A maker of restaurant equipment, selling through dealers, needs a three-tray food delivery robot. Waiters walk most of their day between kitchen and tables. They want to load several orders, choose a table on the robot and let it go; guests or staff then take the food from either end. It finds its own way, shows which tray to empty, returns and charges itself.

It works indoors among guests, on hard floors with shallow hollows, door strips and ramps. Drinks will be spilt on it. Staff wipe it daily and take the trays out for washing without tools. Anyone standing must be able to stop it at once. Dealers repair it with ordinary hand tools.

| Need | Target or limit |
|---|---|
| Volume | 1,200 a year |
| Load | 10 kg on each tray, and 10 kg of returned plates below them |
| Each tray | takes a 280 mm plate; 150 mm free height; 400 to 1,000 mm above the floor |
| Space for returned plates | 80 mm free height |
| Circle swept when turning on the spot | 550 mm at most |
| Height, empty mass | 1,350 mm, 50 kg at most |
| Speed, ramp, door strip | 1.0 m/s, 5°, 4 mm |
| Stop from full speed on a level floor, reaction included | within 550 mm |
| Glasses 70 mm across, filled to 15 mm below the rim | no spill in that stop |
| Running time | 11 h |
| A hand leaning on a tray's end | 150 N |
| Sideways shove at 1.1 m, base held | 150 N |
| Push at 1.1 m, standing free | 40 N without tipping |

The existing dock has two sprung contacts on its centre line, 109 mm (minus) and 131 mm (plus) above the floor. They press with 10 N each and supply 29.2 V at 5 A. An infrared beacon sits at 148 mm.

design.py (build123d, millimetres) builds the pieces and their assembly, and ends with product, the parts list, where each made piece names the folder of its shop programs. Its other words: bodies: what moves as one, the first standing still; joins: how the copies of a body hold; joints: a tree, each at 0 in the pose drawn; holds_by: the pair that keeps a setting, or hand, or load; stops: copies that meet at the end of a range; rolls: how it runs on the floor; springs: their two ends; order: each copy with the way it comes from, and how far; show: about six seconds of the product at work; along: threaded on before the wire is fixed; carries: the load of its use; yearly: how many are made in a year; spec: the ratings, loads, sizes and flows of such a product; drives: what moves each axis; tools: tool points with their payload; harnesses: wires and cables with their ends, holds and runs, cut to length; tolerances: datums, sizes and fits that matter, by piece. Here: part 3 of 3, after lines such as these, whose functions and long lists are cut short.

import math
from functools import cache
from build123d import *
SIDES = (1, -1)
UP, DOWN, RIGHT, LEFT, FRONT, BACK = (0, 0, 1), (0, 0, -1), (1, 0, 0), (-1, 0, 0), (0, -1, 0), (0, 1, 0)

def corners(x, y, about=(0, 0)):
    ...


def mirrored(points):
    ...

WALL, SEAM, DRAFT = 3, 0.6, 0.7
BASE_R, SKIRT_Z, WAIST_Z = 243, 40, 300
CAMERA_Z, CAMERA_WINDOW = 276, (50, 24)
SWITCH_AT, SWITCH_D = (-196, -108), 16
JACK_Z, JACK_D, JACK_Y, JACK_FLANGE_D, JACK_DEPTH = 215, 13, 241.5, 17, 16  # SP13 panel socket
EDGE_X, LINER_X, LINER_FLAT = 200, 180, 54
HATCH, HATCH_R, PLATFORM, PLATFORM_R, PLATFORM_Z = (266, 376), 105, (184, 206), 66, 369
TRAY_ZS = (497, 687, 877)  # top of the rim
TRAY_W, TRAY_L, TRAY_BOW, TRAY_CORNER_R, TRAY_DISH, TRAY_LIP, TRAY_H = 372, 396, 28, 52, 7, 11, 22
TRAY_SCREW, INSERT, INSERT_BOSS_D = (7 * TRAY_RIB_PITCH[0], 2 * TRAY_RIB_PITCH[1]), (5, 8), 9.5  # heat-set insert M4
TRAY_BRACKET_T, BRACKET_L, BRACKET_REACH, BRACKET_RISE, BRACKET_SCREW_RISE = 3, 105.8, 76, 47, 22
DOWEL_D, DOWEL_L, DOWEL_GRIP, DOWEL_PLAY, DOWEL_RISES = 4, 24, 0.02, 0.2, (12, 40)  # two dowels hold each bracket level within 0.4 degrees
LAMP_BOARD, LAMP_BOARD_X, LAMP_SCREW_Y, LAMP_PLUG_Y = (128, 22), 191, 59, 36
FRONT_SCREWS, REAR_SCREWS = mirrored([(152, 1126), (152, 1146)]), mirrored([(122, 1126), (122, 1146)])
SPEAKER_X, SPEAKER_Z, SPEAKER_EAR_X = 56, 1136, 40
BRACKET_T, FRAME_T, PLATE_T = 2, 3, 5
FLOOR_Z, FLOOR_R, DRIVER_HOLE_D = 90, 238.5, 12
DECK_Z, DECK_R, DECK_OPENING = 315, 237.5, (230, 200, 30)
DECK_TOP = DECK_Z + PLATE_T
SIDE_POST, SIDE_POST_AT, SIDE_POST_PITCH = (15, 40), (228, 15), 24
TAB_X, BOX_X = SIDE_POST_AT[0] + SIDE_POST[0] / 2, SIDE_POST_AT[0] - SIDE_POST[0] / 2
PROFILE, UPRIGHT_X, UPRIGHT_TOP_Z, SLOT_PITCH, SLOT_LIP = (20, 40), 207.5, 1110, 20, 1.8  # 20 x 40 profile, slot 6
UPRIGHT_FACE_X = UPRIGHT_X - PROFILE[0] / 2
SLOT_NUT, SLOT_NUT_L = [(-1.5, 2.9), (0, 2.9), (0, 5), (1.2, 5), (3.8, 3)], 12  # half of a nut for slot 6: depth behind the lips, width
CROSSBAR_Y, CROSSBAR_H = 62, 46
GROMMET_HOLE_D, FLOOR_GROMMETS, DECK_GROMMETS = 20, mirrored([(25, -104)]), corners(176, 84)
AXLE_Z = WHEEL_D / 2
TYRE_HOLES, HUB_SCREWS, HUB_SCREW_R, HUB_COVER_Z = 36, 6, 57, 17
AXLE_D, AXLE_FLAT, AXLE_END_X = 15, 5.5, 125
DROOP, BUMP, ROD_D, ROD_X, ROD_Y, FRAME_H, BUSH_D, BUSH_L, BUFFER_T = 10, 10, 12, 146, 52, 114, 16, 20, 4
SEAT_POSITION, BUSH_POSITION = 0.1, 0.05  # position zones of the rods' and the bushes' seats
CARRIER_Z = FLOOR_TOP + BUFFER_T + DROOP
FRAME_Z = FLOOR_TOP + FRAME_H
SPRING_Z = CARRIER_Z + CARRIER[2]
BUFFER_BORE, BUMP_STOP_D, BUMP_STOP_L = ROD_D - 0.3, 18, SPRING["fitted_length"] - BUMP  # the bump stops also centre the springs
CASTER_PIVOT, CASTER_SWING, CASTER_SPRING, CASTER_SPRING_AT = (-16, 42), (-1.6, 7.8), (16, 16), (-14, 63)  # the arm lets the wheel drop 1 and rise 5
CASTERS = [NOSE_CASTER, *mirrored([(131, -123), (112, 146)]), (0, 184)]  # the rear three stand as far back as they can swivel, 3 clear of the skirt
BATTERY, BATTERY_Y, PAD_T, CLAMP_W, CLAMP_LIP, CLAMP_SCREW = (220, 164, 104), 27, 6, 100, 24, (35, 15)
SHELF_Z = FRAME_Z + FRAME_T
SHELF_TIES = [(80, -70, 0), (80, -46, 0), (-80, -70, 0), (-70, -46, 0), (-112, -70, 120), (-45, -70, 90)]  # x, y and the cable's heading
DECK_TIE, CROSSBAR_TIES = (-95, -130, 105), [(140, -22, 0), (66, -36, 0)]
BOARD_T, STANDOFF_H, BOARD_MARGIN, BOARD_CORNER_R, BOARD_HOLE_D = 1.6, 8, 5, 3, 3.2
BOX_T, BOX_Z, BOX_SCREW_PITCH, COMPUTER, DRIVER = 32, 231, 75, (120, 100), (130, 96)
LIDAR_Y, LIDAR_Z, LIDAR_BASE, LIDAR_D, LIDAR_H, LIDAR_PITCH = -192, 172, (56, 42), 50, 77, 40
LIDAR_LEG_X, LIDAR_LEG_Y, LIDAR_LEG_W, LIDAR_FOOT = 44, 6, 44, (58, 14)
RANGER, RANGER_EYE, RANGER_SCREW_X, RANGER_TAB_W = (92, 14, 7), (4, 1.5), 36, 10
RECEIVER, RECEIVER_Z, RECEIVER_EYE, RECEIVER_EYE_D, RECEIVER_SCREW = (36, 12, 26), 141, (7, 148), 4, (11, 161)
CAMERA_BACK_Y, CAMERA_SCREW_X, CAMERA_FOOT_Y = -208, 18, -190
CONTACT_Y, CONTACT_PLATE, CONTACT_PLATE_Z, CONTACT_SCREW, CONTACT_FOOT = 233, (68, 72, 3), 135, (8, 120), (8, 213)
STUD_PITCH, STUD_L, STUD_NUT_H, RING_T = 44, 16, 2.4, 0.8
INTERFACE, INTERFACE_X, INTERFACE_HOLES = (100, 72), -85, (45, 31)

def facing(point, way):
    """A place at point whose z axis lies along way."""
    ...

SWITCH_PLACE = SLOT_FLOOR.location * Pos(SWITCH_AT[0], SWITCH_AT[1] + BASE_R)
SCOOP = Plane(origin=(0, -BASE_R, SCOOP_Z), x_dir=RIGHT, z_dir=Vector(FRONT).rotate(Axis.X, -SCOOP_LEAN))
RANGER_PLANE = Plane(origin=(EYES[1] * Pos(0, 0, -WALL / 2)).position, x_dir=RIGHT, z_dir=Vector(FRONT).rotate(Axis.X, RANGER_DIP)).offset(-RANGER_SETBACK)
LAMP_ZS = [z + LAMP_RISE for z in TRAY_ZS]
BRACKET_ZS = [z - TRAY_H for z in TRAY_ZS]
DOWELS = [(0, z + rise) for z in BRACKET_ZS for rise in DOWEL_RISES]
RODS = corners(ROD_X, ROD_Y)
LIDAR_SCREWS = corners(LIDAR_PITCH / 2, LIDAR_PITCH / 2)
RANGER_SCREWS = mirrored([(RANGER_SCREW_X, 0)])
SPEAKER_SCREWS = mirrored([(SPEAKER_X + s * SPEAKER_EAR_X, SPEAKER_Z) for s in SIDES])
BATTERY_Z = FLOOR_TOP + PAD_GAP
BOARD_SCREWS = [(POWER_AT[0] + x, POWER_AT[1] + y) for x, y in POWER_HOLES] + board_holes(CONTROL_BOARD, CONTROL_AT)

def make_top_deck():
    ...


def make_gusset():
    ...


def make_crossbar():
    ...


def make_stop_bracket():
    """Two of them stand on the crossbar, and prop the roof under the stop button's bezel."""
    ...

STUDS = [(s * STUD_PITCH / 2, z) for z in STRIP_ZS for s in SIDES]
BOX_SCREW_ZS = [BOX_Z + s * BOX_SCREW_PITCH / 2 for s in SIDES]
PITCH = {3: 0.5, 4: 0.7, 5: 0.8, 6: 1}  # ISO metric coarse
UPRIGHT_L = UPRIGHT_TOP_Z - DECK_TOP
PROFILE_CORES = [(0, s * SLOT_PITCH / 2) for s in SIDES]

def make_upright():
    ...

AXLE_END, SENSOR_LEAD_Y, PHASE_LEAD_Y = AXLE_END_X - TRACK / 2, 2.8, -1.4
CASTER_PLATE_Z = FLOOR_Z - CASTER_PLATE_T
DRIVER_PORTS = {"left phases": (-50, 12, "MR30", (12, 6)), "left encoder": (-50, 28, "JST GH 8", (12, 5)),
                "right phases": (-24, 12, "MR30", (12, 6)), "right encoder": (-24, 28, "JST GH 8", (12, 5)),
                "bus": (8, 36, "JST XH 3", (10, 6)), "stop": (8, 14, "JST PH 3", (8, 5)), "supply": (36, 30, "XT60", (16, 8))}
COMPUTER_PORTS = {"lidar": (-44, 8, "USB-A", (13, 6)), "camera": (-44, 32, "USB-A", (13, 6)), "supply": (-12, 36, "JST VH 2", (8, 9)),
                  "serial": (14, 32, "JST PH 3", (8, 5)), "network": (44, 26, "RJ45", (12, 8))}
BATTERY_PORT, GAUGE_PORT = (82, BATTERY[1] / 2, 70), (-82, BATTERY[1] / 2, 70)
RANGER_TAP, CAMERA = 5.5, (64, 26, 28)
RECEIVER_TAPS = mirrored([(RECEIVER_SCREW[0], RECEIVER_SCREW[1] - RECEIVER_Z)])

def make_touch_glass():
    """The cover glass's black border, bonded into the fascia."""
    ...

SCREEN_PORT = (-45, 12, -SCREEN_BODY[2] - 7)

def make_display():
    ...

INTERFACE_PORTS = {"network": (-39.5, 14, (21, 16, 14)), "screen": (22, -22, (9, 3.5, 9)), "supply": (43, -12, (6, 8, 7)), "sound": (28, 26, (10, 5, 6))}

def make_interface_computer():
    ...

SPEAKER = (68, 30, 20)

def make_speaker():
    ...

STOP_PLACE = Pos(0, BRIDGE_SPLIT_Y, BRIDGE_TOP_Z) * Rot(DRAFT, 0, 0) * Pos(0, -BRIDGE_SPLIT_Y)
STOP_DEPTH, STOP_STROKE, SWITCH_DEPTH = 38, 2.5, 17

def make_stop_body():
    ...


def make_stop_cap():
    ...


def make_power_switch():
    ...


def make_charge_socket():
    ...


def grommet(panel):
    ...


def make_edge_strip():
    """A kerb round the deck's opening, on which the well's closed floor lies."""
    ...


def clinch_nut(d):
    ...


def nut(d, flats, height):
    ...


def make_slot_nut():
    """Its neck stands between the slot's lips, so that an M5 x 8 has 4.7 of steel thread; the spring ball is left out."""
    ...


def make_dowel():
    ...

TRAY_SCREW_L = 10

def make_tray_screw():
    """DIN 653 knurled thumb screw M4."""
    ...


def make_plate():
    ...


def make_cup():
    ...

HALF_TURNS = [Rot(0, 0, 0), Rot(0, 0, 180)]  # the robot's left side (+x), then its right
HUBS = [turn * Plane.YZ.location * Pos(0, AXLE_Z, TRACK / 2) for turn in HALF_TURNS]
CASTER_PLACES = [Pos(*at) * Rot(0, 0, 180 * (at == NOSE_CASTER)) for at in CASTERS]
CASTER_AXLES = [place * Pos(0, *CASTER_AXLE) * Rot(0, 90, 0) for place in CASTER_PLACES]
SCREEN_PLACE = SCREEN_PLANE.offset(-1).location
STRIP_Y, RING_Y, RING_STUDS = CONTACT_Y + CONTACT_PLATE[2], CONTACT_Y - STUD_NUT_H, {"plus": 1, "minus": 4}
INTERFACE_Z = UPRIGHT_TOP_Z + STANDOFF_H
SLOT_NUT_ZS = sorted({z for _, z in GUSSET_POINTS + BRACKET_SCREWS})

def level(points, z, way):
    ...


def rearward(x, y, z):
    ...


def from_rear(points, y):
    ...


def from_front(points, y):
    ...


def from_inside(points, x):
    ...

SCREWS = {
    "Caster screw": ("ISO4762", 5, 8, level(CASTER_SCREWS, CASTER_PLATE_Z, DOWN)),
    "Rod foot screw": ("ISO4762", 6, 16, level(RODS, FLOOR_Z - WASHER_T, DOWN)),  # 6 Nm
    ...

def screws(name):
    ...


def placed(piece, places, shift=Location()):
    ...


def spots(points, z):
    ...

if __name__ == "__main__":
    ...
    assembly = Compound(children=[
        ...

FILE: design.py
        *placed(nut(3, 5.5, STUD_NUT_H), from_front(STUDS, CONTACT_Y)),  # Stud nut
        *placed(nut(3, 5.5, 4), from_front([STUDS[k - 1] for k in RING_STUDS.values()], RING_Y - RING_T)),  # Terminal nut
        *placed(clinch_nut(4), from_front(mirrored([CONTACT_SCREW]), CONTACT_Y - BRACKET_T) + from_front(REAR_SCREWS, CROSSBAR_Y - BRACKET_T)),  # Clinch nut
        *placed(clinch_nut(3), from_front(SPEAKER_SCREWS, CROSSBAR_Y - BRACKET_T)),  # Speaker nut
        *placed(grommet(PLATE_T), spots(FLOOR_GROMMETS, FLOOR_Z) + spots(DECK_GROMMETS, DECK_Z)),  # Grommet
        Pos(0, 0, DECK_Z) * make_top_deck(),  # Top deck-1
        Pos(0, 0, DECK_Z) * make_edge_strip(),  # Edge strip-1
        *placed(make_upright(), HALF_TURNS, Pos(UPRIGHT_X, 0, DECK_TOP)),  # Upright
        *placed(make_gusset(), HALF_TURNS, Pos(UPRIGHT_FACE_X, 0, DECK_TOP)),  # Gusset
        *placed(make_slot_nut(), [turn * Pos(UPRIGHT_FACE_X + SLOT_LIP, y, z) for z in SLOT_NUT_ZS for turn in HALF_TURNS for _, y in PROFILE_CORES]),  # Slot nut
        *placed(make_dowel(), from_inside(DOWELS, UPRIGHT_FACE_X + PROFILE[0])),  # Dowel
        Pos(0, 0, UPRIGHT_TOP_Z) * make_crossbar(),  # Crossbar-1
        *placed(make_stop_bracket(), HALF_TURNS, Pos(0, 0, UPRIGHT_TOP_Z + BRACKET_T)),  # Stop bracket
        Pos(INTERFACE_X, 0, INTERFACE_Z) * make_interface_computer(),  # Interface computer-1
        *placed(make_speaker(), from_rear(mirrored([(SPEAKER_X, SPEAKER_Z)]), CROSSBAR_Y)),  # Speaker
        SCREEN_PLACE * make_touch_glass(),  # Touch glass-1
        SCREEN_PLACE * make_display(),  # Display-1
        STOP_PLACE * make_stop_body(),  # Stop switch-1
        STOP_PLACE * make_stop_cap(),  # Stop cap-1
        STOP_PLACE * Pos(0, 0, -WALL - 5) * nut(22, 27, 5),  # Stop nut-1
        SWITCH_PLACE * make_power_switch(),  # Power switch-1
        SWITCH_PLACE * Pos(0, 0, -WALL - 3) * nut(SWITCH_D, 19, 3),  # Switch nut-1
        rearward(0, JACK_Y, JACK_Z) * make_charge_socket(),  # Charge socket-1
        facing((0, JACK_Y - WALL, JACK_Z), FRONT) * nut(JACK_D, 17, 3),  # Socket nut-1
        *screws("Caster screw"),  # Caster screw
        *screws("Rod foot screw"),  # Rod foot screw
        *screws("Rod head screw"),  # Rod head screw
        *screws("Cap screw"),  # Cap screw
        *screws("Hub screw"),  # Hub screw
        *screws("Frame screw"),  # Frame screw
        *screws("Clamp screw"),  # Clamp screw
        *screws("Shelf screw"),  # Shelf screw
        *screws("Board screw"),  # Board screw
        *screws("Lidar screw"),  # Lidar screw
        *screws("Range sensor screw"),  # Range sensor screw
        *screws("Lidar foot screw"),  # Lidar foot screw
        *screws("Contact foot screw"),  # Contact foot screw
        *screws("Contact screw"),  # Contact screw
        *screws("Receiver screw"),  # Receiver screw
        *screws("Post foot screw"),  # Post foot screw
        *screws("Post head screw"),  # Post head screw
        *screws("Side foot screw"),  # Side foot screw
        *screws("Side head screw"),  # Side head screw
        *screws("Case screw"),  # Case screw
        *screws("Camera screw"),  # Camera screw
        *screws("Camera foot screw"),  # Camera foot screw
        *screws("Upright screw"),  # Upright screw
        *screws("Gusset foot screw"),  # Gusset foot screw
        *screws("Gusset screw"),  # Gusset screw
        *screws("Well screw"),  # Well screw
        *screws("Lamp screw"),  # Lamp screw
        *placed(make_tray_screw(), [p for z in BRACKET_ZS for p in level(corners(*TRAY_SCREW), z - TRAY_BRACKET_T, DOWN)]),  # Tray screw
        *screws("Bracket screw"),  # Bracket screw
        *screws("Stop bracket screw"),  # Stop bracket screw
        *screws("Crossbar screw"),  # Crossbar screw
        *screws("Interface screw"),  # Interface screw
        *screws("Speaker screw"),  # Speaker screw
        *screws("Fascia screw"),  # Fascia screw
        *screws("Bridge front screw"),  # Bridge front screw
        *screws("Bridge rear screw"),  # Bridge rear screw
        *screws("Cover screw"),  # Cover screw
        *screws("Collar screw"),  # Collar screw
        *screws("Tab screw"),  # Tab screw
        *screws("Skirt screw"),  # Skirt screw
        *placed(make_plate(), [Pos(x, y, z - TRAY_DISH) for (x, y), z in zip([(2, -45), (8, -30), (32, -40)], TRAY_ZS)]),  # Plate
        Pos(-98, -30, TRAY_ZS[2] - TRAY_DISH) * make_cup(),  # Cup-1
    ])


# ---------------------------------------------------------------- wiring
# BAT     25.6 V  battery, 20 A fuse F1 before AWG12; charged with 29.2 V 5 A from socket or dock through D2, D3 and the 7.5 A fuse F2.
#                 The pack reports charge, current and heat on CAN (Gauge lead). The frame is no conductor: 1 megohm on the power board drains its static
# VMOT    25.6 V  30 A relay K1: motor driver (Driver supply), 12 A at the motors' rating, 23 A for seconds at peak torque and full speed.
#                 150 ohms charge the driver's capacitors before K1 closes; the controller reads VMOT, and so finds a welded contact.
#                 Braking current returns to the pack through D7 even with K1 open, and D8 clamps the bus
# VSYS    25.6 V  3 A fuse F3 and Q2, which the power switch turns on, 1.3 A: converters and the stop chain
# VLOGIC  25 V    0.1 A from VSYS or VMOT, whichever lives: the driver's logic (Stop lead), so that it still brakes when switched off on the move
# +12V    12 V    U1, 2.3 A: navigation computer, interface computer, lamps, U2
# +5V     5 V     U2, 0.2 A: control board (3.3 V from its U2), range sensor and dock receiver. Lidar, camera and screen take 5 V from USB
# Stop chain (Bridge harness): VSYS, the button's first contact, Q3 (on with MOTOR_EN, off while a charger's plug is in the socket), RUN.
#                 RUN feeds K1's coil and, through the button's second contact, the driver's ENABLE. When that falls, the driver ramps down
#                 at 1.2 m/s2 (0.42 m from full speed); a capacitor holds K1 until the robot stands, and then the drives are cut
# Each hub motor: phases, Hall sensors and encoder to its channel of the driver (Left motor, Right motor); the driver hangs on the control board's CAN
# The range sensor's beams meet the floor 630 away (Range sensor lead): a shorter reading is a foot, a longer one or none a stair edge.
#                 Either stops the robot within 470 from full speed, 50 ms of reaction included
# It backs onto its dock along the beam, which the receiver above the strips sees all the way (Dock receiver lead), until DOCK_SENSE rises

SCREEN_OUT, STOP_OUT, SWITCH_OUT = (Plane(place).z_dir for place in (SCREEN_PLACE, STOP_PLACE, SWITCH_PLACE))
COLOURS = ["red", "black", "yellow", "green", "blue", "white", "brown", "orange"]
ENCODER_NETS = ["5V", "0V", "HALL_U", "HALL_V", "HALL_W", "A", "B", "TEMP"]
LINK_NETS = ["+12V", "+5V", "GND", "MOTOR_EN", "STOP_OK", "VBAT_SENSE", "VMOT_SENSE", "DOCK_SENSE", "PLUG"]
CAN_NETS, CAN_COLOURS = ["CANH", "CANL", "GND"], ["yellow", "green", "black"]
LOOM_Z = 275  # where leads cross above the boards
LAMP_TIES, RISER_TIES = range(LAMP_ZS[0] - 75, LAMP_ZS[2], (LAMP_ZS[1] - LAMP_ZS[0]) // 2), range(440, UPRIGHT_TOP_Z, 100)


def power(ref, **more):
    return {"board": "Power board-1", "ref": ref, **more}


def control(ref, **more):
    return {"board": "Control board-1", "ref": ref, **more}


def end(on, by, at, out, row, **more):
    return {"on": on, "by": by, "at": tuple(at), "out": tuple(out), "row": row, **more}


def case_port(on, side, port, **more):
    y, z, by, _ = port
    return end(on, by, (side * (BOX_X - BOX_T), SIDE_POST_AT[1] + y, BOX_Z + z), (-side, 0, 0), BACK, **more)


def driver(name, **more):
    return case_port("Motor driver-1", 1, DRIVER_PORTS[name], **more)


def computer(name, **more):
    return case_port("Navigation computer-1", -1, COMPUTER_PORTS[name], **more)


def interface(name, by, out, row):
    x, y, size = INTERFACE_PORTS[name]
    middle = Vector(INTERFACE_X + x, y, INTERFACE_Z + BOARD_T + size[2] / 2)
    return end("Interface computer-1", by, middle + Vector(out) * abs(Vector(out).dot(Vector(size))) / 2, out, row)


def stud_ring(name):
    x, z = STUDS[RING_STUDS[name] - 1]
    return end(f"Stud-{RING_STUDS[name]}", "ring M3", (x, RING_Y, z), Vector(x, 0, STUD_PITCH).normalized(), FRONT)


def tie(on, place, z):
    x, y, angle = place
    return {"tie": on, "at": (x, y, z), "along": tuple(Vector(RIGHT).rotate(Axis.Z, angle))}

def shelf_tie(k, d):
    return tie("Board shelf-1", SHELF_TIES[k], SHELF_Z + BRACKET_T + d / 2)


def upright_ties(k, face, d, heights):
    at = (SIDES[k - 1] * (UPRIGHT_X + 6), face * (PROFILE[1] + d) / 2)
    return {f"tie{n}": {"tie": f"Upright-{k}", "at": (*at, z), "along": UP} for n, z in enumerate(heights, 1)}


def riser(side, face):
    """Through a deck grommet and round the gusset."""
    x, y = DECK_GROMMETS[0]
    return [(side * px, face * py, z) for px, py, z in ((x - 4, y - 2, DECK_Z - 18), (x, y, DECK_TOP), (x + 12, y - 4, 355), (UPRIGHT_X, 50, 395))]


def climb(heights):
    """From tie to tie up an upright."""
    return ["tie1", *[step for n in range(2, len(heights) + 1) for step in (heights.step + 2, f"tie{n}")]]


def pair(a, b, nets, size, amps, colours=COLOURS):
    return [[net, f"{a}.{k}", f"{b}.{k}", f"{size} {colour}", amps] for k, (net, colour) in enumerate(zip(nets, colours), 1)]


def lead(name, after, a, b, way, holds=None, cover=None, **conductors):
    """A harness with two ends."""
    run = ["a", *way, "b"]
    return {"name": name, "after": after, "ends": {"a": a, "b": b}, "holds": holds or {}, "runs": [{"via": run, "cover": cover} if cover else run], **conductors}


def motor_harness(k, side, over_shelf, length):
    s, (x, y) = SIDES[k - 1], FLOOR_GROMMETS[k - 1]
    under_floor = [(s * 72, -2, AXLE_Z - 4), (s * 36, -30, 68), (x, y + 22, 66), (x, y, FLOOR_Z), (x, y, 165)]
    later = {"after": "Motor driver-1"}  # the leads come with the motor, and are tied and plugged once the driver is in
    return {"name": f"{side.capitalize()} motor", "after": f"Motor stator-{k}",
            "ends": {"motor": end(f"Motor stator-{k}", "lead", (s * AXLE_END_X, 0, AXLE_Z + PHASE_LEAD_Y), (-s, 0, 0), BACK, pitch=2.3),
                     "sensors": end(f"Motor encoder-{k}", "lead", (s * AXLE_END_X, 0, AXLE_Z + SENSOR_LEAD_Y), (-s, 0, 0), BACK, pitch=0.3),
                     "phases": driver(f"{side} phases", keyed="marked L and R", **later), "encoder": driver(f"{side} encoder", keyed="marked L and R", **later)},
            "holds": {"fork": {"at": (s * (AXLE_END_X - 25), 0, AXLE_Z), "along": RIGHT}, "tie": shelf_tie(k - 1, 7) | later},
            "runs": [["motor", 26, "fork"], ["sensors", 26, "fork"], {"via": ["fork", length, *under_floor, *over_shelf, "tie"], "cover": "sleeve"},
                     ["tie", 115, "phases"], ["tie", 130, "encoder"]],
            "wires": pair("motor", "phases", [f"{side} {phase}" for phase in "UVW"], "AWG18 silicone", 7, COLOURS[2:])
            + pair("sensors", "encoder", [f"{side} {net}" for net in ENCODER_NETS], "AWG28 flex", 0.05)}


def lamp_harness(k, side, ref, way, length):
    s = SIDES[k - 1]
    return {"name": f"{side} lamps", "after": "@crossbar",
            "ends": {"board": control(ref), **{f"lamp{n}": {"board": f"Lamp board-{3 * k - 3 + n}", "ref": "J1"} for n in (1, 2, 3)}},
            "holds": upright_ties(k, s, 4.5, LAMP_TIES),
            "runs": [{"via": ["board", length, *way, *riser(s, s), "tie1"], "cover": "braid"}, climb(LAMP_TIES),
                     *[[f"tie{2 * n - 1}", 90, (s * 213, s * (LAMP_PLUG_Y - 2), z - 14), f"lamp{n}"] for n, z in enumerate(LAMP_ZS, 1)]],
            "wires": [wire for n in (1, 2, 3) for wire in (["+12V", f"board.{n}", f"lamp{n}.1", "AWG24 red", 0.04],
                                                           [f"LAMP{n}>GND", f"board.{n + 3}", f"lamp{n}.2", f"AWG24 {COLOURS[n + 1]}", 0.04])]}


def usb(amps):
    return [{"kind": "USB cable", "d": 3.5, "from": "a", "to": "b", "amps": amps}]


MINUS_FIRST = ["black", "red"]
SWITCH_PLUG = (SWITCH_PLACE * Pos(76, -52, -WALL - 4)).position  # the front skirt parts from the chassis here
HARNESSES = [
    motor_harness(1, "left", [(36, -92, 208), (56, -74, 220)], 355),
    motor_harness(2, "right", [(-20, -94, 210), (10, -60, 222)], 425),
    lead("Battery lead", "Collar screw-2", end("Battery-1", "XT60", Vector(BATTERY_PORT) + (0, BATTERY_Y, BATTERY_Z), BACK, RIGHT), power("J1", keyed="male on the board"),
         [195, (80, 146, 195), (76, 132, 260), (73, 102, 278)], wires=pair("a", "b", ["GND", "BAT"], "AWG12 silicone", 14, MINUS_FIRST)),
    lead("Driver supply", "Motor driver-1", power("J2", keyed="female on the board"), driver("supply", keyed="male in the driver"), [120, (116, 14, 277), (145, 44, 268)],
         wires=pair("a", "b", ["GND", "VMOT"], "AWG12 silicone", 12, MINUS_FIRST)),
    lead("Stop lead", "Motor driver-1", power("J10"), driver("stop", keyed="labelled"), [105, (114, -5, 246), (150, 18, 247)],
         wires=pair("a", "b", ["VLOGIC", "GND", "ENABLE"], "AWG24", 0.1)),
    lead("Board link", "@shelf", power("J9"), control("J1"), [65, (-30, 64, 252)],
         wires=pair("a", "b", LINK_NETS, "AWG24", 0.3, ["violet", *COLOURS])),
    lead("CAN", "Motor driver-1", control("J2", keyed="either port will do"), driver("bus"), [255, (-30, 30, 250), (60, 32, 250), (140, 26, 250)], cover="twisted",
         wires=pair("a", "b", CAN_NETS, "AWG24", 0.05, CAN_COLOURS)),
    lead("Gauge lead", "@shelf", control("J8", keyed="either port will do"), end("Battery-1", "JST XH 3", Vector(GAUGE_PORT) + (0, BATTERY_Y, BATTERY_Z), BACK, RIGHT),
         [145, (-102, 92, 250), (-90, 122, 220), (-83, 130, 182)], cover="twisted", wires=pair("a", "b", CAN_NETS, "AWG24", 0.05, CAN_COLOURS)),
    lead("Serial", "Navigation computer-1", control("J3"), computer("serial", keyed="labelled"), [90, (-135, 30, 256)], cover="twisted",
         wires=pair("a", "b", ["TX>RX", "RX>TX", "GND"], "AWG26", 0.01, ["white", "green", "black"])),
    lead("Computer supply", "Navigation computer-1", power("J7"), computer("supply"), [145, (22, -20, 254), (-30, -42, 226), "tie", 150, (-122, -22, 228), (-150, 0, 262)],
         {"tie": shelf_tie(3, 4)}, wires=pair("a", "b", ["+12V", "GND"], "AWG20", 1.4)),
    lead("Lidar cable", "Navigation computer-1", end("Lidar-1", "USB-C", (-LIDAR_BASE[0] / 2, LIDAR_Y, LIDAR_Z + LIDAR_BASE[1] / 2), LEFT, BACK),
         computer("lidar", keyed="either port will do"), [150, (-72, -180, 194), (-84, -140, 205), "tie", 80, (-132, -38, 228)], {"tie": shelf_tie(4, 3.6)}, cables=usb(0.4)),
    lead("Camera cable", "@mast", end("Depth camera-1", "USB-C", (-CAMERA[0] / 2, CAMERA_BACK_Y - 8, CAMERA_Z), LEFT, UP),
         computer("camera", keyed="either port will do"), [120, (-76, -195, CAMERA_Z + 8), "tie", 150, (-120, -52, 280)],
         {"tie": tie("Top deck-1", DECK_TIE, DECK_Z - 1.8)}, cables=usb(0.4)),
    lead("Range sensor lead", "Navigation computer-1",
         end("Range sensor-1", "JST PH 5", RANGER_PLANE.from_local_coords((-RANGER[0] / 2, 0, RANGER[2] / 2)), LEFT, tuple(RANGER_PLANE.y_dir)), control("J4"),
         [72, (-64, -220, 186), (-54, -212, 164), "tape", 140, (-46, -110, 205), "tie", 115, (-54, -30, 238), (-60, 2, 248)],
         {"tape": {"by": "tape", "on": "Lidar bracket-1", "at": (-LIDAR_LEG_X - BRACKET_T - 1.4, LIDAR_Y + LIDAR_LEG_Y, LIDAR_Z - 12), "along": BACK}, "tie": shelf_tie(5, 3)},
         wires=pair("a", "b", ["+5V", "GND", "IR1", "IR2", "IR3"], "AWG26", 0.02)),
    lead("Dock receiver lead", "@shelf", end("Dock receiver-1", "JST PH 4", (0, CONTACT_Y - RECEIVER[1], RECEIVER_SCREW[1]), FRONT, RIGHT), control("J7", keyed="labelled"),
         [135, (-10, 180, 158), (-28, 126, 160), "tape", 120, (-40, 110, 232), (-70, 86, 250)],
         {"tape": {"by": "tape", "on": "Battery clamp-1", "at": (-30, BATTERY_Y + BATTERY[1] / 2 + 4.2, 195), "along": UP}},
         wires=pair("a", "b", ["+5V", "GND", "BEAM1", "BEAM2"], "AWG26", 0.02)),
    # The service loop lets the front skirt come 170 forward, where a hand reaches the plug from above
    lead("Switch lead", "Navigation computer-1", power("J6"), end("Front skirt-1", "JST SM 2", SWITCH_PLUG, RIGHT, BACK, mates="Switch tail.a", after="@front skirt"),
         [130, (-14, -30, 250), (-48, -66, 226), "tie", 280, (-98, -82, 218), (-98, -100, 170), (-98, -116, 112), (-98, -140, 125), (-92, -158, 190)],
         {"tie": shelf_tie(2, 3)}, wires=pair("a", "b", ["SWITCH", "GND"], "AWG24", 0.01)),
    lead("Switch tail", "Switch nut-1", end("Front skirt-1", "JST SM 2", SWITCH_PLUG, LEFT, BACK, mates="Switch lead.b"),
         end("Power switch-1", "solder", SWITCH_PLACE.position - SWITCH_OUT * SWITCH_DEPTH, -SWITCH_OUT, BACK, pitch=5),
         [52, "tape", 55, (-192, -120, 200), (-195, -112, 192)],
         {"tape": {"by": "tape", "on": "Front skirt-1", "at": (SWITCH_PLACE * Pos(16, -34, -WALL - 1.5)).position, "along": RIGHT}},
         wires=pair("a", "b", ["SWITCH", "GND"], "AWG24", 0.01)),
    lead("Socket lead", "@rear skirt", power("J4"), end("Charge socket-1", "solder", (0, JACK_Y - JACK_DEPTH, JACK_Z), FRONT, RIGHT, pitch=3.5),
         [330, (40, 104, 262), (38, 130, 215), (34, 160, 180), (28, 190, 225), (22, 220, 282), "tape", 75, (20, 230, 222), (10, 209, 213)],  # plugged with the skirt held 180 off
         {"tape": {"by": "tape", "on": "Rear skirt-1", "at": (22, BASE_R - WALL - 3.6, JACK_Z + 35), "along": UP}},
         wires=[*pair("a", "b", ["SOCKET", "GND"], "AWG18", 5), ["PLUG", "a.3", "b.3", "AWG22 yellow", 0.01]]),
    {"name": "Dock lead", "after": "@shelf",
     "ends": {"board": power("J5", keyed="labelled"), "plus": stud_ring("plus"), "minus": stud_ring("minus")},
     "holds": {"tape": {"by": "tape", "on": "Battery clamp-1", "at": (0, BATTERY_Y + BATTERY[1] / 2 + 5, 175), "along": UP}, "fork": {"at": (0, 180, 140), "along": BACK}},
     "runs": [["board", 115, (1, 100, 254), (0, 114, 230), "tape", 92, (0, 132, 142), "fork"],
              ["fork", 85, (26, 205, 158), (33, 224, 162), "plus"], ["fork", 75, (-24, 205, 142), (-33, 224, 140), "minus"]],
     "wires": [["DOCK", "board.1", "plus.1", "AWG18 red", 5], ["GND", "board.2", "minus.1", "AWG18 black", 5]]},
    lamp_harness(1, "Left", "J5", [(-45, 72, LOOM_Z), (60, 62, LOOM_Z + 10), (145, 76, LOOM_Z + 10)], 465),
    lamp_harness(2, "Right", "J6", [(-112, 6, LOOM_Z - 5), (-150, -55, LOOM_Z + 10)], 340),
    {"name": "Bridge harness", "after": "@bridge",
     "ends": {"supply": power("J8"), "loop": power("J3", keyed="labelled"), "computer": interface("supply", "JST XH 2", UP, BACK),
              "stop": end("Stop switch-1", "spade 2.8", STOP_PLACE.position - STOP_OUT * STOP_DEPTH, -STOP_OUT, RIGHT, pitch=5, after="Stop nut-1")},
     "holds": {"fork": {"at": (92, -30, 262), "along": (1, -1, 0.6)}, **upright_ties(1, -1, 5.2, RISER_TIES),
               **{f"top{n}": tie("Crossbar-1", place, UPRIGHT_TOP_Z + BRACKET_T + 2.6) for n, place in enumerate(CROSSBAR_TIES, 1)}},
     "runs": [["supply", 42, "fork"], ["loop", 50, "fork"],
              {"via": ["fork", 288, (145, -70, LOOM_Z + 5), *riser(1, -1), *climb(RISER_TIES), 150, (206, -28, 1080), (203, -29, 1112), (182, -26, 1124), "top1", 79, "top2"], "cover": "braid"},
              ["top2", 110, (22, -33, 1119), (3, -12, 1126), "stop"], ["top2", 150, (0, -40, 1126), (-38, -32, 1150), "computer"]],
     "wires": pair("supply", "computer", ["+12V", "GND"], "AWG22", 0.8) + pair("loop", "stop", ["VSYS", "LOOP", "RUN", "ENABLE"], "AWG24", 0.05, COLOURS[2:])},
    lead("Network cable", "@bridge", computer("network", fitted_in_place=True), interface("network", "RJ45", LEFT, BACK),
         [263, (-138, 64, 268), (-146, 78, 290), *riser(-1, 1)[1:], *climb(RISER_TIES), 135, (-206, 29, 1108), (-182, 20, 1126)],
         upright_ties(2, 1, 4, RISER_TIES), cables=[{"kind": "Cat6 slim patch cable", "d": 3.8, "from": "a", "to": "b"}]),
    lead("Screen cable", "@bridge", end("Display-1", "USB-C", (SCREEN_PLACE * Pos(SCREEN_PORT)).position, -SCREEN_OUT, RIGHT, after="Display-1"), interface("screen", "USB-C", UP, RIGHT),
         [160, (-46, -68, 1160), (-54, -46, 1182), (-62, -24, 1165)], cables=usb(0.6)),
    {"name": "Speaker leads", "after": "@crossbar",
     "ends": {"sound": interface("sound", "JST PH 4", UP, RIGHT),
              **{f"speaker{k}": end(f"Speaker-{k}", "lead", (s * (SPEAKER_X - 20), CROSSBAR_Y + 8, SPEAKER_Z + SPEAKER[1] / 2), UP, RIGHT) for k, s in enumerate(SIDES, 1)}},
     "runs": [["sound", 135, (-40, 32, 1150), (25, 56, 1166), "speaker1"], ["sound", 85, (-55, 34, 1152), (-42, 58, 1166), "speaker2"]],
     "wires": [[f"SPEAKER{k}{pole}", f"sound.{2 * k - 2 + n}", f"speaker{k}.{n}", f"AWG26 {COLOURS[n - 1]}", 0.3] for k in (1, 2) for n, pole in enumerate("+-", 1)]},
]


# ---------------------------------------------------------------- the product

def copies(name, last=None, first=1):
    return [f"{name}-{k}" for k in range(first, (last or len(SCREWS[name][3])) + 1)]


def share(name, each, k):
    """The k-th set of so many copies."""
    return copies(name, each * k, each * (k - 1) + 1)


def put(names, way=None, travel=30):
    return {"put": [names] if isinstance(names, str) else names, **({"from": way, "travel": travel} if way else {})}


def group(name, *steps):
    return {"group": name, "steps": list(steps)}


def female(d, starts, way, depth, pitch=None):
    return [{"male": False, "d": d, "pitch": pitch or PITCH[d], "from": tuple(p), "to": tuple(Vector(p) + Vector(way) * depth)} for p in starts]


def male(d, pitch, length):
    return [{"male": True, "d": d, "pitch": pitch, "from": (0, 0, 0), "to": (0, 0, -length)}]


WHITE, BLACK, POWDER = "#f3f3f0 plastic", "#1b1b21 plastic", "black paint"
MADE = [
    ("ABS", WHITE, ["Front skirt", "Rear skirt", "Pillar cover"]),
    ("ABS", BLACK, ["Pillar liner", "Well", "Well hatch", "Tray"]),
    ("PC-ABS", BLACK, ["Bridge front", "Bridge rear"]),
    ("PC-ABS", "#08080c plastic", ["Screen fascia"]),
    ("PC", "#fff4dc plastic", ["Lamp lens"]),
    ("PC", "dark grey plastic", ["Camera bezel"]),
    ("PC", "black plastic", ["Sensor window"]),
    ("mild steel S235", POWDER, ["Floor plate", "Top deck", "Wheel frame", "Gusset", "Crossbar", "Stop bracket", "Tray bracket", "Battery clamp", "Lidar bracket", "Camera bracket", "Contact bracket"]),
    ("mild steel S235", "zinc steel", ["Axle cap"]),
    ("aluminium 5052-H32", "aluminium", ["Board shelf"]),
    ("aluminium 6061-T6", "aluminium", ["Wheel carrier", "Deck post"]),
    ("aluminium 6061-T6", POWDER, ["Side post"]),
    ("aluminium 6063-T6", "aluminium", ["Upright"]),
    ("hardened shaft steel", "steel", ["Guide rod"]),
    ("spring steel", "blackened steel", ["Spring"]),
    ("foam", "black rubber", ["Battery pad", "Camera gasket"]),
    ("acetal (POM)", "black plastic", ["Contact carrier"]),
    ("brass C260", "nickel", ["Charging strip"]),
    ("FR4", "green plastic", ["Power board", "Control board", "Lamp board"]),
]
HUB_MOTOR = "brushless hub motor 6.5 inch 24 V 150 W, 5 Nm rated, 12 Nm peak, with Hall sensors, 1024-line encoder and airless tyre"
CASTER = "spring-loaded swivel castor 63 mm, ball race, polyurethane tread, 50 kg; at the wheel 14 N preload, 20 N/mm, 6 mm travel"
TOUCHSCREEN = "touchscreen 7 inch 1024 x 600, USB-C, 5 V 3 W"
STOP = "latching emergency stop switch 22 mm, low head, two separate normally closed contacts, 30 V 3 A"
BOUGHT = {
    "Motor stator": {"bought": HUB_MOTOR, "material": "steel", "finish": "steel", "grams": 760},
    "Motor winding": {"bought": HUB_MOTOR, "material": "copper", "finish": "copper", "grams": 340},
    "Motor encoder": {"bought": HUB_MOTOR, "finish": "green plastic", "grams": 10},
    "Motor rotor": {"bought": HUB_MOTOR, "material": "aluminium", "finish": POWDER, "grams": 505,
                    "threads": female(4, [p.position + (0, 0, HUB_COVER_Z) for p in PolarLocations(HUB_SCREW_R, HUB_SCREWS)], DOWN, 10)},
    "Motor back iron": {"bought": HUB_MOTOR, "material": "steel", "finish": "steel", "grams": 215},
    "Motor magnets": {"bought": HUB_MOTOR, "finish": "nickel", "grams": 145},
    "Motor bearing": {"bought": HUB_MOTOR, "material": "steel", "finish": "steel", "grams": 30},
    "Motor cover": {"bought": HUB_MOTOR, "material": "aluminium", "finish": POWDER, "grams": 150},
    "Tyre": {"bought": HUB_MOTOR, "material": "rubber", "finish": "black rubber", "grams": 420},
    "Caster plate": {"bought": CASTER, "material": "steel", "finish": "zinc steel", "grams": 105},
    "Caster fork": {"bought": CASTER, "material": "steel", "finish": "zinc steel", "grams": 120},
    "Caster arm": {"bought": CASTER, "material": "steel", "finish": "zinc steel", "grams": 55},
    "Caster spring": {"bought": CASTER, "material": "TPU", "finish": "#c8902c plastic", "grams": 4},
    "Caster wheel": {"bought": CASTER, "finish": "dark grey plastic", "grams": 70},
    "Bush": {"bought": "sintered bronze bush 12 x 16 x 20, ISO 2795", "material": "sintered bronze", "finish": "bronze", "grams": 12},
    "Droop stop": {"bought": "urethane washer 12 x 24 x 4", "material": "TPU", "finish": "#c8902c plastic", "grams": 2},
    "Bump stop": {"bought": f"urethane tube buffer {ROD_D} x {BUMP_STOP_D} x {BUMP_STOP_L}, 90 Shore A", "material": "TPU", "finish": "#c8902c plastic", "grams": 6},
    "Rod washer": {"bought": "ISO7089 M6"},  # captive on its screw
    "Battery": {"bought": "LiFePO4 battery pack 25.6 V 25 Ah 640 Wh with protection board, thermistor and a gauge on CAN, XT60", "finish": "#2468b8 plastic", "grams": 6000},
    "Motor driver": {"bought": "two-channel hub servo driver 24 V, 2 x 15 A rated, 30 A peak, CAN, with its own logic supply and a quick-stop input with a set ramp", "material": "aluminium", "finish": "dark grey paint", "grams": 450,
                     "threads": female(4, [(0, 0, z - BOX_Z) for z in BOX_SCREW_ZS], LEFT, 8)},
    "Navigation computer": {"bought": "fanless navigation computer 12 V 12 W", "material": "aluminium", "finish": "light grey paint", "grams": 520,
                            "threads": female(4, [(0, 0, z - BOX_Z) for z in BOX_SCREW_ZS], RIGHT, 8)},
    "Lidar": {"bought": "scanning lidar 25 m, USB-C, 5 V 2 W", "finish": "black plastic", "grams": 190, "threads": female(3, [(x, y, 0) for x, y in LIDAR_SCREWS], UP, 7)},
    "Range sensor": {"bought": "three-eye infrared time-of-flight range sensor, 4 degree beams, 2 m, 100 Hz, 5 V 0.4 W", "finish": "black plastic", "grams": 18,
                     "threads": female(3, [(x, y, 0) for x, y in RANGER_SCREWS], UP, RANGER_TAP)},
    "Dock receiver": {"bought": "two-eye infrared dock receiver 5 V 0.1 W", "finish": "black plastic", "grams": 12, "threads": female(3, [(x, 0, z) for x, z in RECEIVER_TAPS], FRONT, 7)},
    "Depth camera": {"bought": "depth camera, USB-C, 5 V 2 W", "finish": "#8d9092 plastic", "grams": 60, "threads": female(3, [(s * CAMERA_SCREW_X, 0, 0) for s in SIDES], FRONT, 7)},
    "Interface computer": {"bought": "Android single-board computer 12 V 5 W with Wi-Fi aerial and audio amplifier", "finish": "green plastic", "grams": 85},
    "Speaker": {"bought": "box speaker 8 ohm 2 W", "finish": "black plastic", "grams": 35},
    "Touch glass": {"bought": TOUCHSCREEN, "finish": "#0c0c10 plastic", "grams": 15},
    "Display": {"bought": TOUCHSCREEN, "finish": "#4f6083 plastic", "grams": 210},
    "Stop switch": {"bought": STOP, "finish": "grey plastic", "grams": 40, "threads": male(22, 1, 16)},
    "Stop cap": {"bought": STOP, "finish": "#d9b52a plastic", "grams": 12},
    "Stop nut": {"bought": "panel nut M22 x 1", "finish": "black plastic", "grams": 2, "threads": female(22, [(0, 0, 0)], UP, 5, 1)},
    "Power switch": {"bought": "latching push switch 16 mm, short body, 36 V 2 A", "finish": "stainless steel", "grams": 12, "threads": male(SWITCH_D, 1, 12)},
    "Switch nut": {"bought": "panel nut M16 x 1", "finish": "nickel", "grams": 3, "threads": female(SWITCH_D, [(0, 0, 0)], UP, 3, 1)},
    # The charger's plug bridges the third pole to minus
    "Charge socket": {"bought": "SP13 panel socket, 3 poles, 250 V 13 A", "finish": "black plastic", "grams": 6, "threads": male(JACK_D, 1, 9)},
    "Socket nut": {"bought": "panel nut M13 x 1", "finish": "black plastic", "grams": 1, "threads": female(JACK_D, [(0, 0, 0)], UP, 3, 1)},
    "Grommet": {"bought": "rubber grommet for a 20 hole in 5 mm", "material": "rubber", "finish": "black rubber", "grams": 2},
    "Edge strip": {"bought": "rubber edge strip for 5 mm plate, 810 long, its ends glued together", "material": "rubber", "finish": "black rubber", "grams": 40},
    "Well seal": {"bought": "self-adhesive closed-cell EPDM foam strip 3 x 6, 620 long", "material": "foam", "finish": "black rubber", "grams": 2},
    "Deck seal": {"bought": "closed-cell EPDM foam edge seal for 5 mm plate, with a 20 mm apron, 140 long", "material": "foam", "finish": "light grey rubber", "grams": 6},
    "Slot nut": {"bought": "steel T-slot nut M5 for slot 6, with a centring neck and a spring ball", "material": "steel", "finish": "zinc steel", "grams": 3,
                 "threads": female(5, [(SLOT_NUT[0][0], 0, 0)], RIGHT, SLOT_NUT[-1][0] - SLOT_NUT[0][0])},
    "Dowel": {"bought": f"ISO2338 {DOWEL_D}x{DOWEL_L}"},
    "Tray screw": {"bought": f"knurled thumb screw M4 x {TRAY_SCREW_L}, DIN 653", "material": "stainless steel 304", "finish": "blackened steel", "grams": 6, "threads": male(4, PITCH[4], TRAY_SCREW_L)},
    "Tray insert": {"bought": f"INSERT M4x{INSERT[1]}"},
    "Standoff": {"bought": f"STANDOFF M3x{STANDOFF_H}"},
    "Stud": {"bought": f"STUD M3x{STUD_L}"},
    "Terminal nut": {"bought": "ISO10511 M3"},
    "Clinch nut": {"bought": "CLINCH M4"},
    "Speaker nut": {"bought": "CLINCH M3"},
    "Stud nut": {"bought": "ISO4032 M3"},
    "Plate": {"bought": "melamine plate 180", "finish": "#7e93ad plastic", "grams": 150, "prop": True},
    "Cup": {"bought": "paper cup with lid and straw", "finish": "white plastic", "grams": 20, "prop": True},
}
DRIVE_SIDES = [(1, "left", RIGHT), (2, "right", LEFT)]  # copy, the robot's side, the way out
CASTER_NUMBERS = range(1, len(CASTERS) + 1)
DOOR_STRIP = 5


def on_caster(k, y, z):
    return (CASTER_PLACES[k - 1] * Pos(0, y, z)).position


def riding(*casters, drives=0):
    """The suspension with these casters, or the drive wheels, on a door strip."""
    return {f"caster spring {k}": CASTER_SWING[1] * (k in casters) for k in CASTER_NUMBERS} | {f"{side} suspension": drives for _, side, _ in DRIVE_SIDES}


def stator(k):
    return [f"{name}-{k}" for name in ("Motor stator", "Motor winding", "Motor encoder")]


def rotor(k):
    return [f"{name}-{k}" for name in ("Motor rotor", "Motor back iron", "Motor magnets", "Motor cover", "Tyre")] + share("Motor bearing", 2, k)


ORDER = [
    put("Floor plate-1"),
    put(copies("Grommet", 2), UP),
    *[put([f"Caster {part}-{k}" for part in ("plate", "fork", "arm", "spring", "wheel")], DOWN) for k in CASTER_NUMBERS],
    put(copies("Caster screw"), DOWN, 100),
    put(copies("Guide rod", 4), UP), put(copies("Rod washer", 4), DOWN), put(copies("Rod foot screw"), DOWN), put(copies("Droop stop", 4), UP, 130),
    *[step for k, side, out in DRIVE_SIDES for step in (
        group(f"{side} drive", put(f"Wheel carrier-{k}"), put(share("Bush", 4, k)[::2], DOWN, 60), put(share("Bush", 4, k)[1::2], UP),
              put(stator(k) + rotor(k), DOWN, 100), put(share("Hub screw", HUB_SCREWS, k), out),  # the motor comes with its cover screwed on
              put(f"Axle cap-{k}", DOWN, 90), put(share("Cap screw", 4, k), DOWN, 90)),  # 2 Nm
        put(f"@{side} drive", UP, 220))],
    # The rods' foot screws stay finger tight until the carriers lie on the droop stops and have set the rods' pitch
    put(copies("Bump stop", 4), UP, 80), put(copies("Spring", 4), UP, 80), put(copies("Wheel frame", 2), UP, 130),
    # The long screws catch the rods while the springs are still free, draw the frames down over the spigots, and seat on the rods' ends
    put(copies("Rod washer", 8, 5), UP), put(copies("Rod head screw"), UP), put(copies("Frame screw"), UP, 130),
    put(copies("Battery pad", 2), UP, 130), put("Battery-1", UP, 130),
    *[step for k in (1, 2) for step in (group(f"clamp {k}", put(f"Battery clamp-{k}"), put(f"Battery pad-{k + 2}", DOWN, 120)), put(f"@clamp {k}", UP, 130))],
    put(copies("Clamp screw"), UP, 130),
    *[group(f"strip {k}", put(f"Charging strip-{k}"), put(share("Stud", 2, k), BACK)) for k in (1, 2)],
    group("contact bracket", put("Contact bracket-1"), put(copies("Clinch nut", 2), FRONT)),
    group("contacts", put("Contact carrier-1"), put("@strip 1", BACK), put("@strip 2", BACK), put(copies("Stud nut", 4), FRONT),
          put("@contact bracket", FRONT), put("Dock receiver-1", FRONT), put(copies("Contact screw") + copies("Receiver screw"), BACK)),
    put("@contacts", UP, 130), put(copies("Contact foot screw"), UP, 130),
    group("shelf", put("Board shelf-1"), put(copies("Standoff", len(BOARD_SCREWS)), DOWN), put(["Power board-1", "Control board-1"], UP), put(copies("Board screw"), UP)),
    put("@shelf", UP), put(copies("Shelf screw"), UP), put(copies("Terminal nut", 2), FRONT),
    group("lidar", put("Lidar bracket-1"), put("Range sensor-1", RANGER_PLANE.z_dir), put(copies("Range sensor screw"), -RANGER_PLANE.z_dir),
          put("Lidar-1", UP), put(copies("Lidar screw"), DOWN, 90)),
    put("@lidar", UP, 160), put(copies("Lidar foot screw"), UP, 160),
    put(copies("Deck post", 4), UP, 160), put(copies("Post foot screw"), DOWN, 110),
    put(copies("Side post", 2), UP, 160), put(copies("Side foot screw"), DOWN, 110),
    put(["Motor driver-1", "Navigation computer-1"], UP, 150),
    *[put(share("Case screw", 2, k), out) for k, _, out in DRIVE_SIDES],
    group("camera", put("Camera bracket-1"), put("Depth camera-1", FRONT), put(copies("Camera screw"), BACK), put("Camera gasket-1", FRONT)),
    group("mast", put("Top deck-1"), put(copies("Grommet", 6, 3) + ["Edge strip-1"], UP), put(copies("Upright", 2), UP), put(copies("Upright screw"), DOWN),
          put("Deck seal-1", FRONT), put("Deck seal-2", BACK),
          *[put(copies("Dowel", 2 * len(DOWELS))[k - 1::2], out) for k, _, out in DRIVE_SIDES],  # pressed in flush with the upright's back
          *[put(share("Slot nut", 4, k), UP, UPRIGHT_L) for k, _ in enumerate(SLOT_NUT_ZS, 1)],  # each stays at its height by its spring ball
          put("Gusset-1", LEFT, 60), put("Gusset-2", RIGHT, 60), put(copies("Gusset foot screw"), UP),
          put(copies("Gusset screw")[::2], LEFT), put(copies("Gusset screw")[1::2], RIGHT),
          put("@camera", DOWN), put(copies("Camera foot screw"), DOWN, 60)),
    put("@mast", UP, 80), put(copies("Post head screw") + copies("Side head screw"), UP),
    group("well", put("Well-1"), put("Well seal-1", FRONT), put("Well seal-2", BACK)),
    put("@well", UP, UPRIGHT_L + 10), put(copies("Well screw"), DOWN),
    *[put(names[k - 1::2], -Vector(out)) for k, _, out in DRIVE_SIDES for names in (copies("Tray bracket", 6), copies("Bracket screw"))],
    *[step for k, side, out in DRIVE_SIDES for step in (
        group(f"{side} liner", put(f"Pillar liner-{k}"), put(share("Lamp lens", 3, k), out), put(share("Lamp board", 3, k), out), put(share("Lamp screw", 6, k), out)),
        put(f"@{side} liner", -Vector(out), 90))],
    group("crossbar", put("Crossbar-1"), put(copies("Clinch nut", 6, 3) + copies("Speaker nut", 4), FRONT),
          put(copies("Standoff", len(BOARD_SCREWS) + 4, len(BOARD_SCREWS) + 1), DOWN),
          put(copies("Stop bracket", 2), UP, 50), put(copies("Stop bracket screw"), DOWN), put("Interface computer-1", UP, 50),
          put(copies("Interface screw"), UP, 50), put(copies("Speaker", 2), BACK), put(copies("Speaker screw"), BACK)),
    put("@crossbar", UP), put(copies("Crossbar screw"), UP),
    group("fascia", put("Screen fascia-1"), put(["Touch glass-1", "Display-1"], FRONT)),
    group("bridge", put("Bridge front-1"), put(["Stop switch-1", "Stop cap-1"], STOP_OUT, 50), put("Stop nut-1", -STOP_OUT, 45),
          put("@fascia", FRONT, 50), put(copies("Fascia screw"), BACK)),
    put("@bridge", FRONT, 250), put(copies("Bridge front screw"), BACK),
    put("Bridge rear-1", BACK, 120), put(copies("Bridge rear screw"), BACK, 50),
    *[put(f"Pillar cover-{k}", out, 260) for k, _, out in DRIVE_SIDES],
    put(copies("Cover screw")[::2], LEFT, 40), put(copies("Cover screw")[1::2], RIGHT, 40),
    put(copies("Collar screw"), DOWN, DECK_Z),
    group("front skirt", put("Front skirt-1"), put("Camera bezel-1", BACK), put(copies("Sensor window", 3), -SCOOP.z_dir, 15),
          {"put": ["Power switch-1"], "path": [SWITCH_OUT * (SWITCH_DEPTH + 1), (0, -90, 0)]}, put("Switch nut-1", -SWITCH_OUT)),
    put("@front skirt", FRONT, 300), *[put(share("Tab screw", 2, k), out) for k, _, out in DRIVE_SIDES],
    group("rear skirt", put("Rear skirt-1"), put("Charge socket-1", BACK), put("Socket nut-1", FRONT)),
    put("@rear skirt", BACK, 260), *[put(share("Skirt screw", 2, k), out) for k, _, out in DRIVE_SIDES],
    {"put": ["Well hatch-1"], "path": [(0, 0, 60), (0, -450, 0)]},  # it lifts out by its notch, and the pan under it is wiped
    *[group(f"tray {k}", put(f"Tray-{k}"), put(share("Tray insert", 4, k), DOWN)) for k in (1, 2, 3)],
    # A tray passes between the pillars on a slant, and is laid down on its brackets
    *[{"put": [f"@tray {k}"], "turn": {"at": (LINER_X - 1, 0, z), "axis": BACK, "angle": 21}, "path": [(-9, 0, 0), (0, -450, 0)]} for k, z in enumerate(TRAY_ZS, 1)],
    put(copies("Tray screw", 12), DOWN),  # by hand, so that the trays come out for washing
    put(copies("Plate", 3) + ["Cup-1"], UP, 20),
]

product = {
    "name": "Restaurant delivery robot",
    "yearly": 1200,
    "pieces": {
        **{name: {"folder": name.lower().replace(" ", "_"), "material": material, "finish": finish} for material, finish, names in MADE for name in names},
        **BOUGHT,
        **{name: {"bought": f"{kind} {'' if kind == 'TAPPING' else 'M'}{d}x{length}"} | ({"finish": "zinc steel"} if name == "Hub screw" else {})
           for name, (kind, d, length, _) in SCREWS.items()},
    },
    "bodies": {
        "chassis": ["Floor plate-1"],
        **{f"{side} carrier": [f"Wheel carrier-{k}", f"Axle cap-{k}", *share("Bush", 4, k), *share("Cap screw", 4, k), *stator(k)] for k, side, _ in DRIVE_SIDES},
        **{f"{side} hub": rotor(k) + share("Hub screw", HUB_SCREWS, k) for k, side, _ in DRIVE_SIDES},
        **{f"caster {part} {k}": [f"Caster {part}-{k}"] for k in CASTER_NUMBERS for part in ("arm", "wheel")},
        **{f"caster fork {k}": [f"Caster fork-{k}", f"Caster spring-{k}"] for k in CASTER_NUMBERS},
        "stop cap": ["Stop cap-1"],
    },

    "joins": [
        *[[f"Bush-{k}", f"Wheel carrier-{(k + 3) // 4}", "press"] for k in range(1, 9)],
        *[[f"{stop}-{k}", f"Guide rod-{k}", "press"] for stop in ("Droop stop", "Bump stop") for k in range(1, 5)],
        *[[name, f"Upright-{k % 2 + 1}", "press"] for k, name in enumerate(copies("Dowel", 2 * len(DOWELS)))],
        # Standoffs, nuts and studs are clinched: the sheet flows into a groove under their serrated heads
        *[[name, "Contact bracket-1" if k < 2 else "Crossbar-1", "press"] for k, name in enumerate(copies("Clinch nut", 6) + copies("Speaker nut", 4))],
        *[[name, "Board shelf-1" if k < len(BOARD_SCREWS) else "Crossbar-1", "press"] for k, name in enumerate(copies("Standoff", len(BOARD_SCREWS) + 4))],
        *[[f"Stud-{k}", f"Charging strip-{(k + 1) // 2}", "press"] for k in range(1, 5)],
        *[[pad, on, "glue"] for pad, on in zip(copies("Battery pad", 4), ["Floor plate-1"] * 2 + copies("Battery clamp", 2))],  # self-adhesive
        *[[name, "Well-1", "glue"] for name in copies("Well seal", 2)], ["Camera gasket-1", "Depth camera-1", "glue"],  # self-adhesive
        *[[name, "Front skirt-1", "glue"] for name in ["Camera bezel-1", *copies("Sensor window", 3)]],
        ["Touch glass-1", "Screen fascia-1", "glue"],  # acrylic tape
        *[[name, f"Tray-{k}", "press"] for k in (1, 2, 3) for name in share("Tray insert", 4, k)],  # set hot
        ["Well hatch-1", "Well-1", "rests"],
        *[[f"Plate-{k}", f"Tray-{k}", "rests"] for k in (1, 2, 3)], ["Cup-1", "Tray-3", "rests"],
    ],
    "joints": [
        *[joint for k, side, out in DRIVE_SIDES for joint in (
            {"name": f"{side} suspension", "type": "slide", "on": "chassis", "moves": f"{side} carrier", "at": (*RODS[2 * k - 2], CARRIER_Z), "axis": UP, "range": [-DROOP, BUMP]},
            {"name": f"{side} wheel", "type": "hinge", "on": f"{side} carrier", "moves": f"{side} hub", "at": HUBS[k - 1].position, "axis": RIGHT})],
        *[joint for k in CASTER_NUMBERS for joint in (
            {"name": f"caster swivel {k}", "type": "hinge", "on": "chassis", "moves": f"caster fork {k}", "at": (*CASTERS[k - 1], CASTER_PLATE_Z - 7), "axis": UP},
            {"name": f"caster spring {k}", "type": "hinge", "on": f"caster fork {k}", "moves": f"caster arm {k}", "at": on_caster(k, *CASTER_PIVOT),
             "axis": Plane(CASTER_PLACES[k - 1]).x_dir, "range": CASTER_SWING},
            {"name": f"caster roll {k}", "type": "hinge", "on": f"caster arm {k}", "moves": f"caster wheel {k}", "at": CASTER_AXLES[k - 1].position, "axis": RIGHT})],
        {"name": "stop button", "type": "slide", "on": "chassis", "moves": "stop cap", "at": STOP_PLACE.position, "axis": STOP_OUT, "range": [-STOP_STROKE, 0],
         "holds_by": ["Stop cap-1", "Stop switch-1"]},  # it latches inside the bought switch, and a twist lets it go
    ],
    "stops": [
        *[stop for k, side, _ in DRIVE_SIDES for stop in (
            {"joint": f"{side} suspension", "at": -DROOP, "between": [f"Wheel carrier-{k}", f"Droop stop-{2 * k}"]},
            {"joint": f"{side} suspension", "at": BUMP, "between": [f"Wheel carrier-{k}", f"Bump stop-{2 * k}"]})],
        *[{"joint": f"caster spring {k}", "at": at, "between": [f"Caster arm-{k}", f"Caster fork-{k}"]} for k in CASTER_NUMBERS for at in CASTER_SWING],
        *[{"joint": "stop button", "at": at, "between": ["Stop cap-1", "Stop switch-1"]} for at in (-STOP_STROKE, 0)],
    ],
    "springs": [
        *[{"copy": f"Spring-{k}", "from": ["chassis", (x, y, FRAME_Z)], "to": ["left carrier" if x > 0 else "right carrier", (x, y, SPRING_Z)]}
          for k, (x, y) in enumerate(RODS, 1)],
        *[{"copy": f"Caster spring-{k}", "from": [f"caster fork {k}", on_caster(k, CASTER_SPRING_AT[0] - CASTER_SPRING[1], CASTER_SPRING_AT[1])],
           "to": [f"caster arm {k}", on_caster(k, *CASTER_SPRING_AT)]} for k in CASTER_NUMBERS],
    ],
    # Direct drive: 700 degrees a second is 1.0 m/s
    "drives": [{"joint": f"{side} wheel", "by": [f"Motor stator-{k}", f"Motor rotor-{k}"], "rated": 5, "peak": 12, "speed": 700} for k, side, _ in DRIVE_SIDES],
    "rolls": {"along": FRONT, "wheels": [[f"{side} wheel", f"Tyre-{k}"] for k, side, _ in DRIVE_SIDES] + [[f"caster roll {k}", f"Caster wheel-{k}"] for k in CASTER_NUMBERS]},
    "tools": [{"on": f"Tray-{k + 1}", "at": (0, 0, z - TRAY_DISH), "payload_kg": 10} for k, z in enumerate(TRAY_ZS)]
    + [{"on": "Well hatch-1", "at": (0, 0, PLATFORM_Z), "payload_kg": 10}],
    "carries": [{"on": [name], "newtons": 100} for name in copies("Tray", 3) + ["Well hatch-1"]],
    "tolerances": {
        "Floor plate": {"features": [{"at": (x, y, PLATE_T / 2), "size": "H7", "position": SEAT_POSITION} for x, y in RODS]},
        "Wheel frame": {"features": [{"at": (0, s * ROD_Y, FRAME_H + FRAME_T / 2), "size": "H7", "position": SEAT_POSITION} for s in SIDES]},
        "Wheel carrier": {"features": [{"at": (0, s * ROD_Y, CARRIER_Z - AXLE_Z + BUSH_L / 2), "size": "H7", "position": BUSH_POSITION} for s in SIDES]},
    },
    "harnesses": HARNESSES,
    "order": ORDER,
    "show": [
        {"move": {"roll": 350, "caster swivel 1": 180}, "seconds": 1.2},
        {"move": {"roll": 400, **riding(1)}, "seconds": 0.2},
        {"move": {"roll": 455, **riding(2, 4)}, "seconds": 0.2},
        {"move": {"roll": 558, **riding(drives=DOOR_STRIP)}, "seconds": 0.3},
        {"move": {"roll": 724, **riding(3, 5)}, "seconds": 0.4},
        {"move": {"roll": 762, **riding(6)}, "seconds": 0.15},
        {"move": {"roll": 830, **riding()}, "seconds": 0.35},
        {"light": True, "seconds": 1},
        {"move": {"roll": 770, **{f"caster swivel {k}": 180 * (k > 1) for k in CASTER_NUMBERS}}, "seconds": 1.2},
        {"move": {"roll": 0}, "seconds": 1.6},
    ],
    # Standing free, it withstands 65 N on the screen when empty and 118 N loaded; 49 and 85 N just after it has reversed; 53 and 87 N from the side
    "spec": {"size": [2 * BASE_R, 2 * BASE_R, 1210], "grams": 44000, "volts": 25.6, "run_hours": 11,
             "loads": [{"on": "Tray-3", "newtons": 150, "way": DOWN, "at": (0, 25 - TRAY_L / 2, TRAY_ZS[2] - TRAY_DISH)},  # a hand leans on a tray's end
                       {"on": "Upright-1", "newtons": 150, "way": LEFT, "at": (UPRIGHT_X, 0, UPRIGHT_TOP_Z)}]},  # a shove that the mast bears with the base held
}
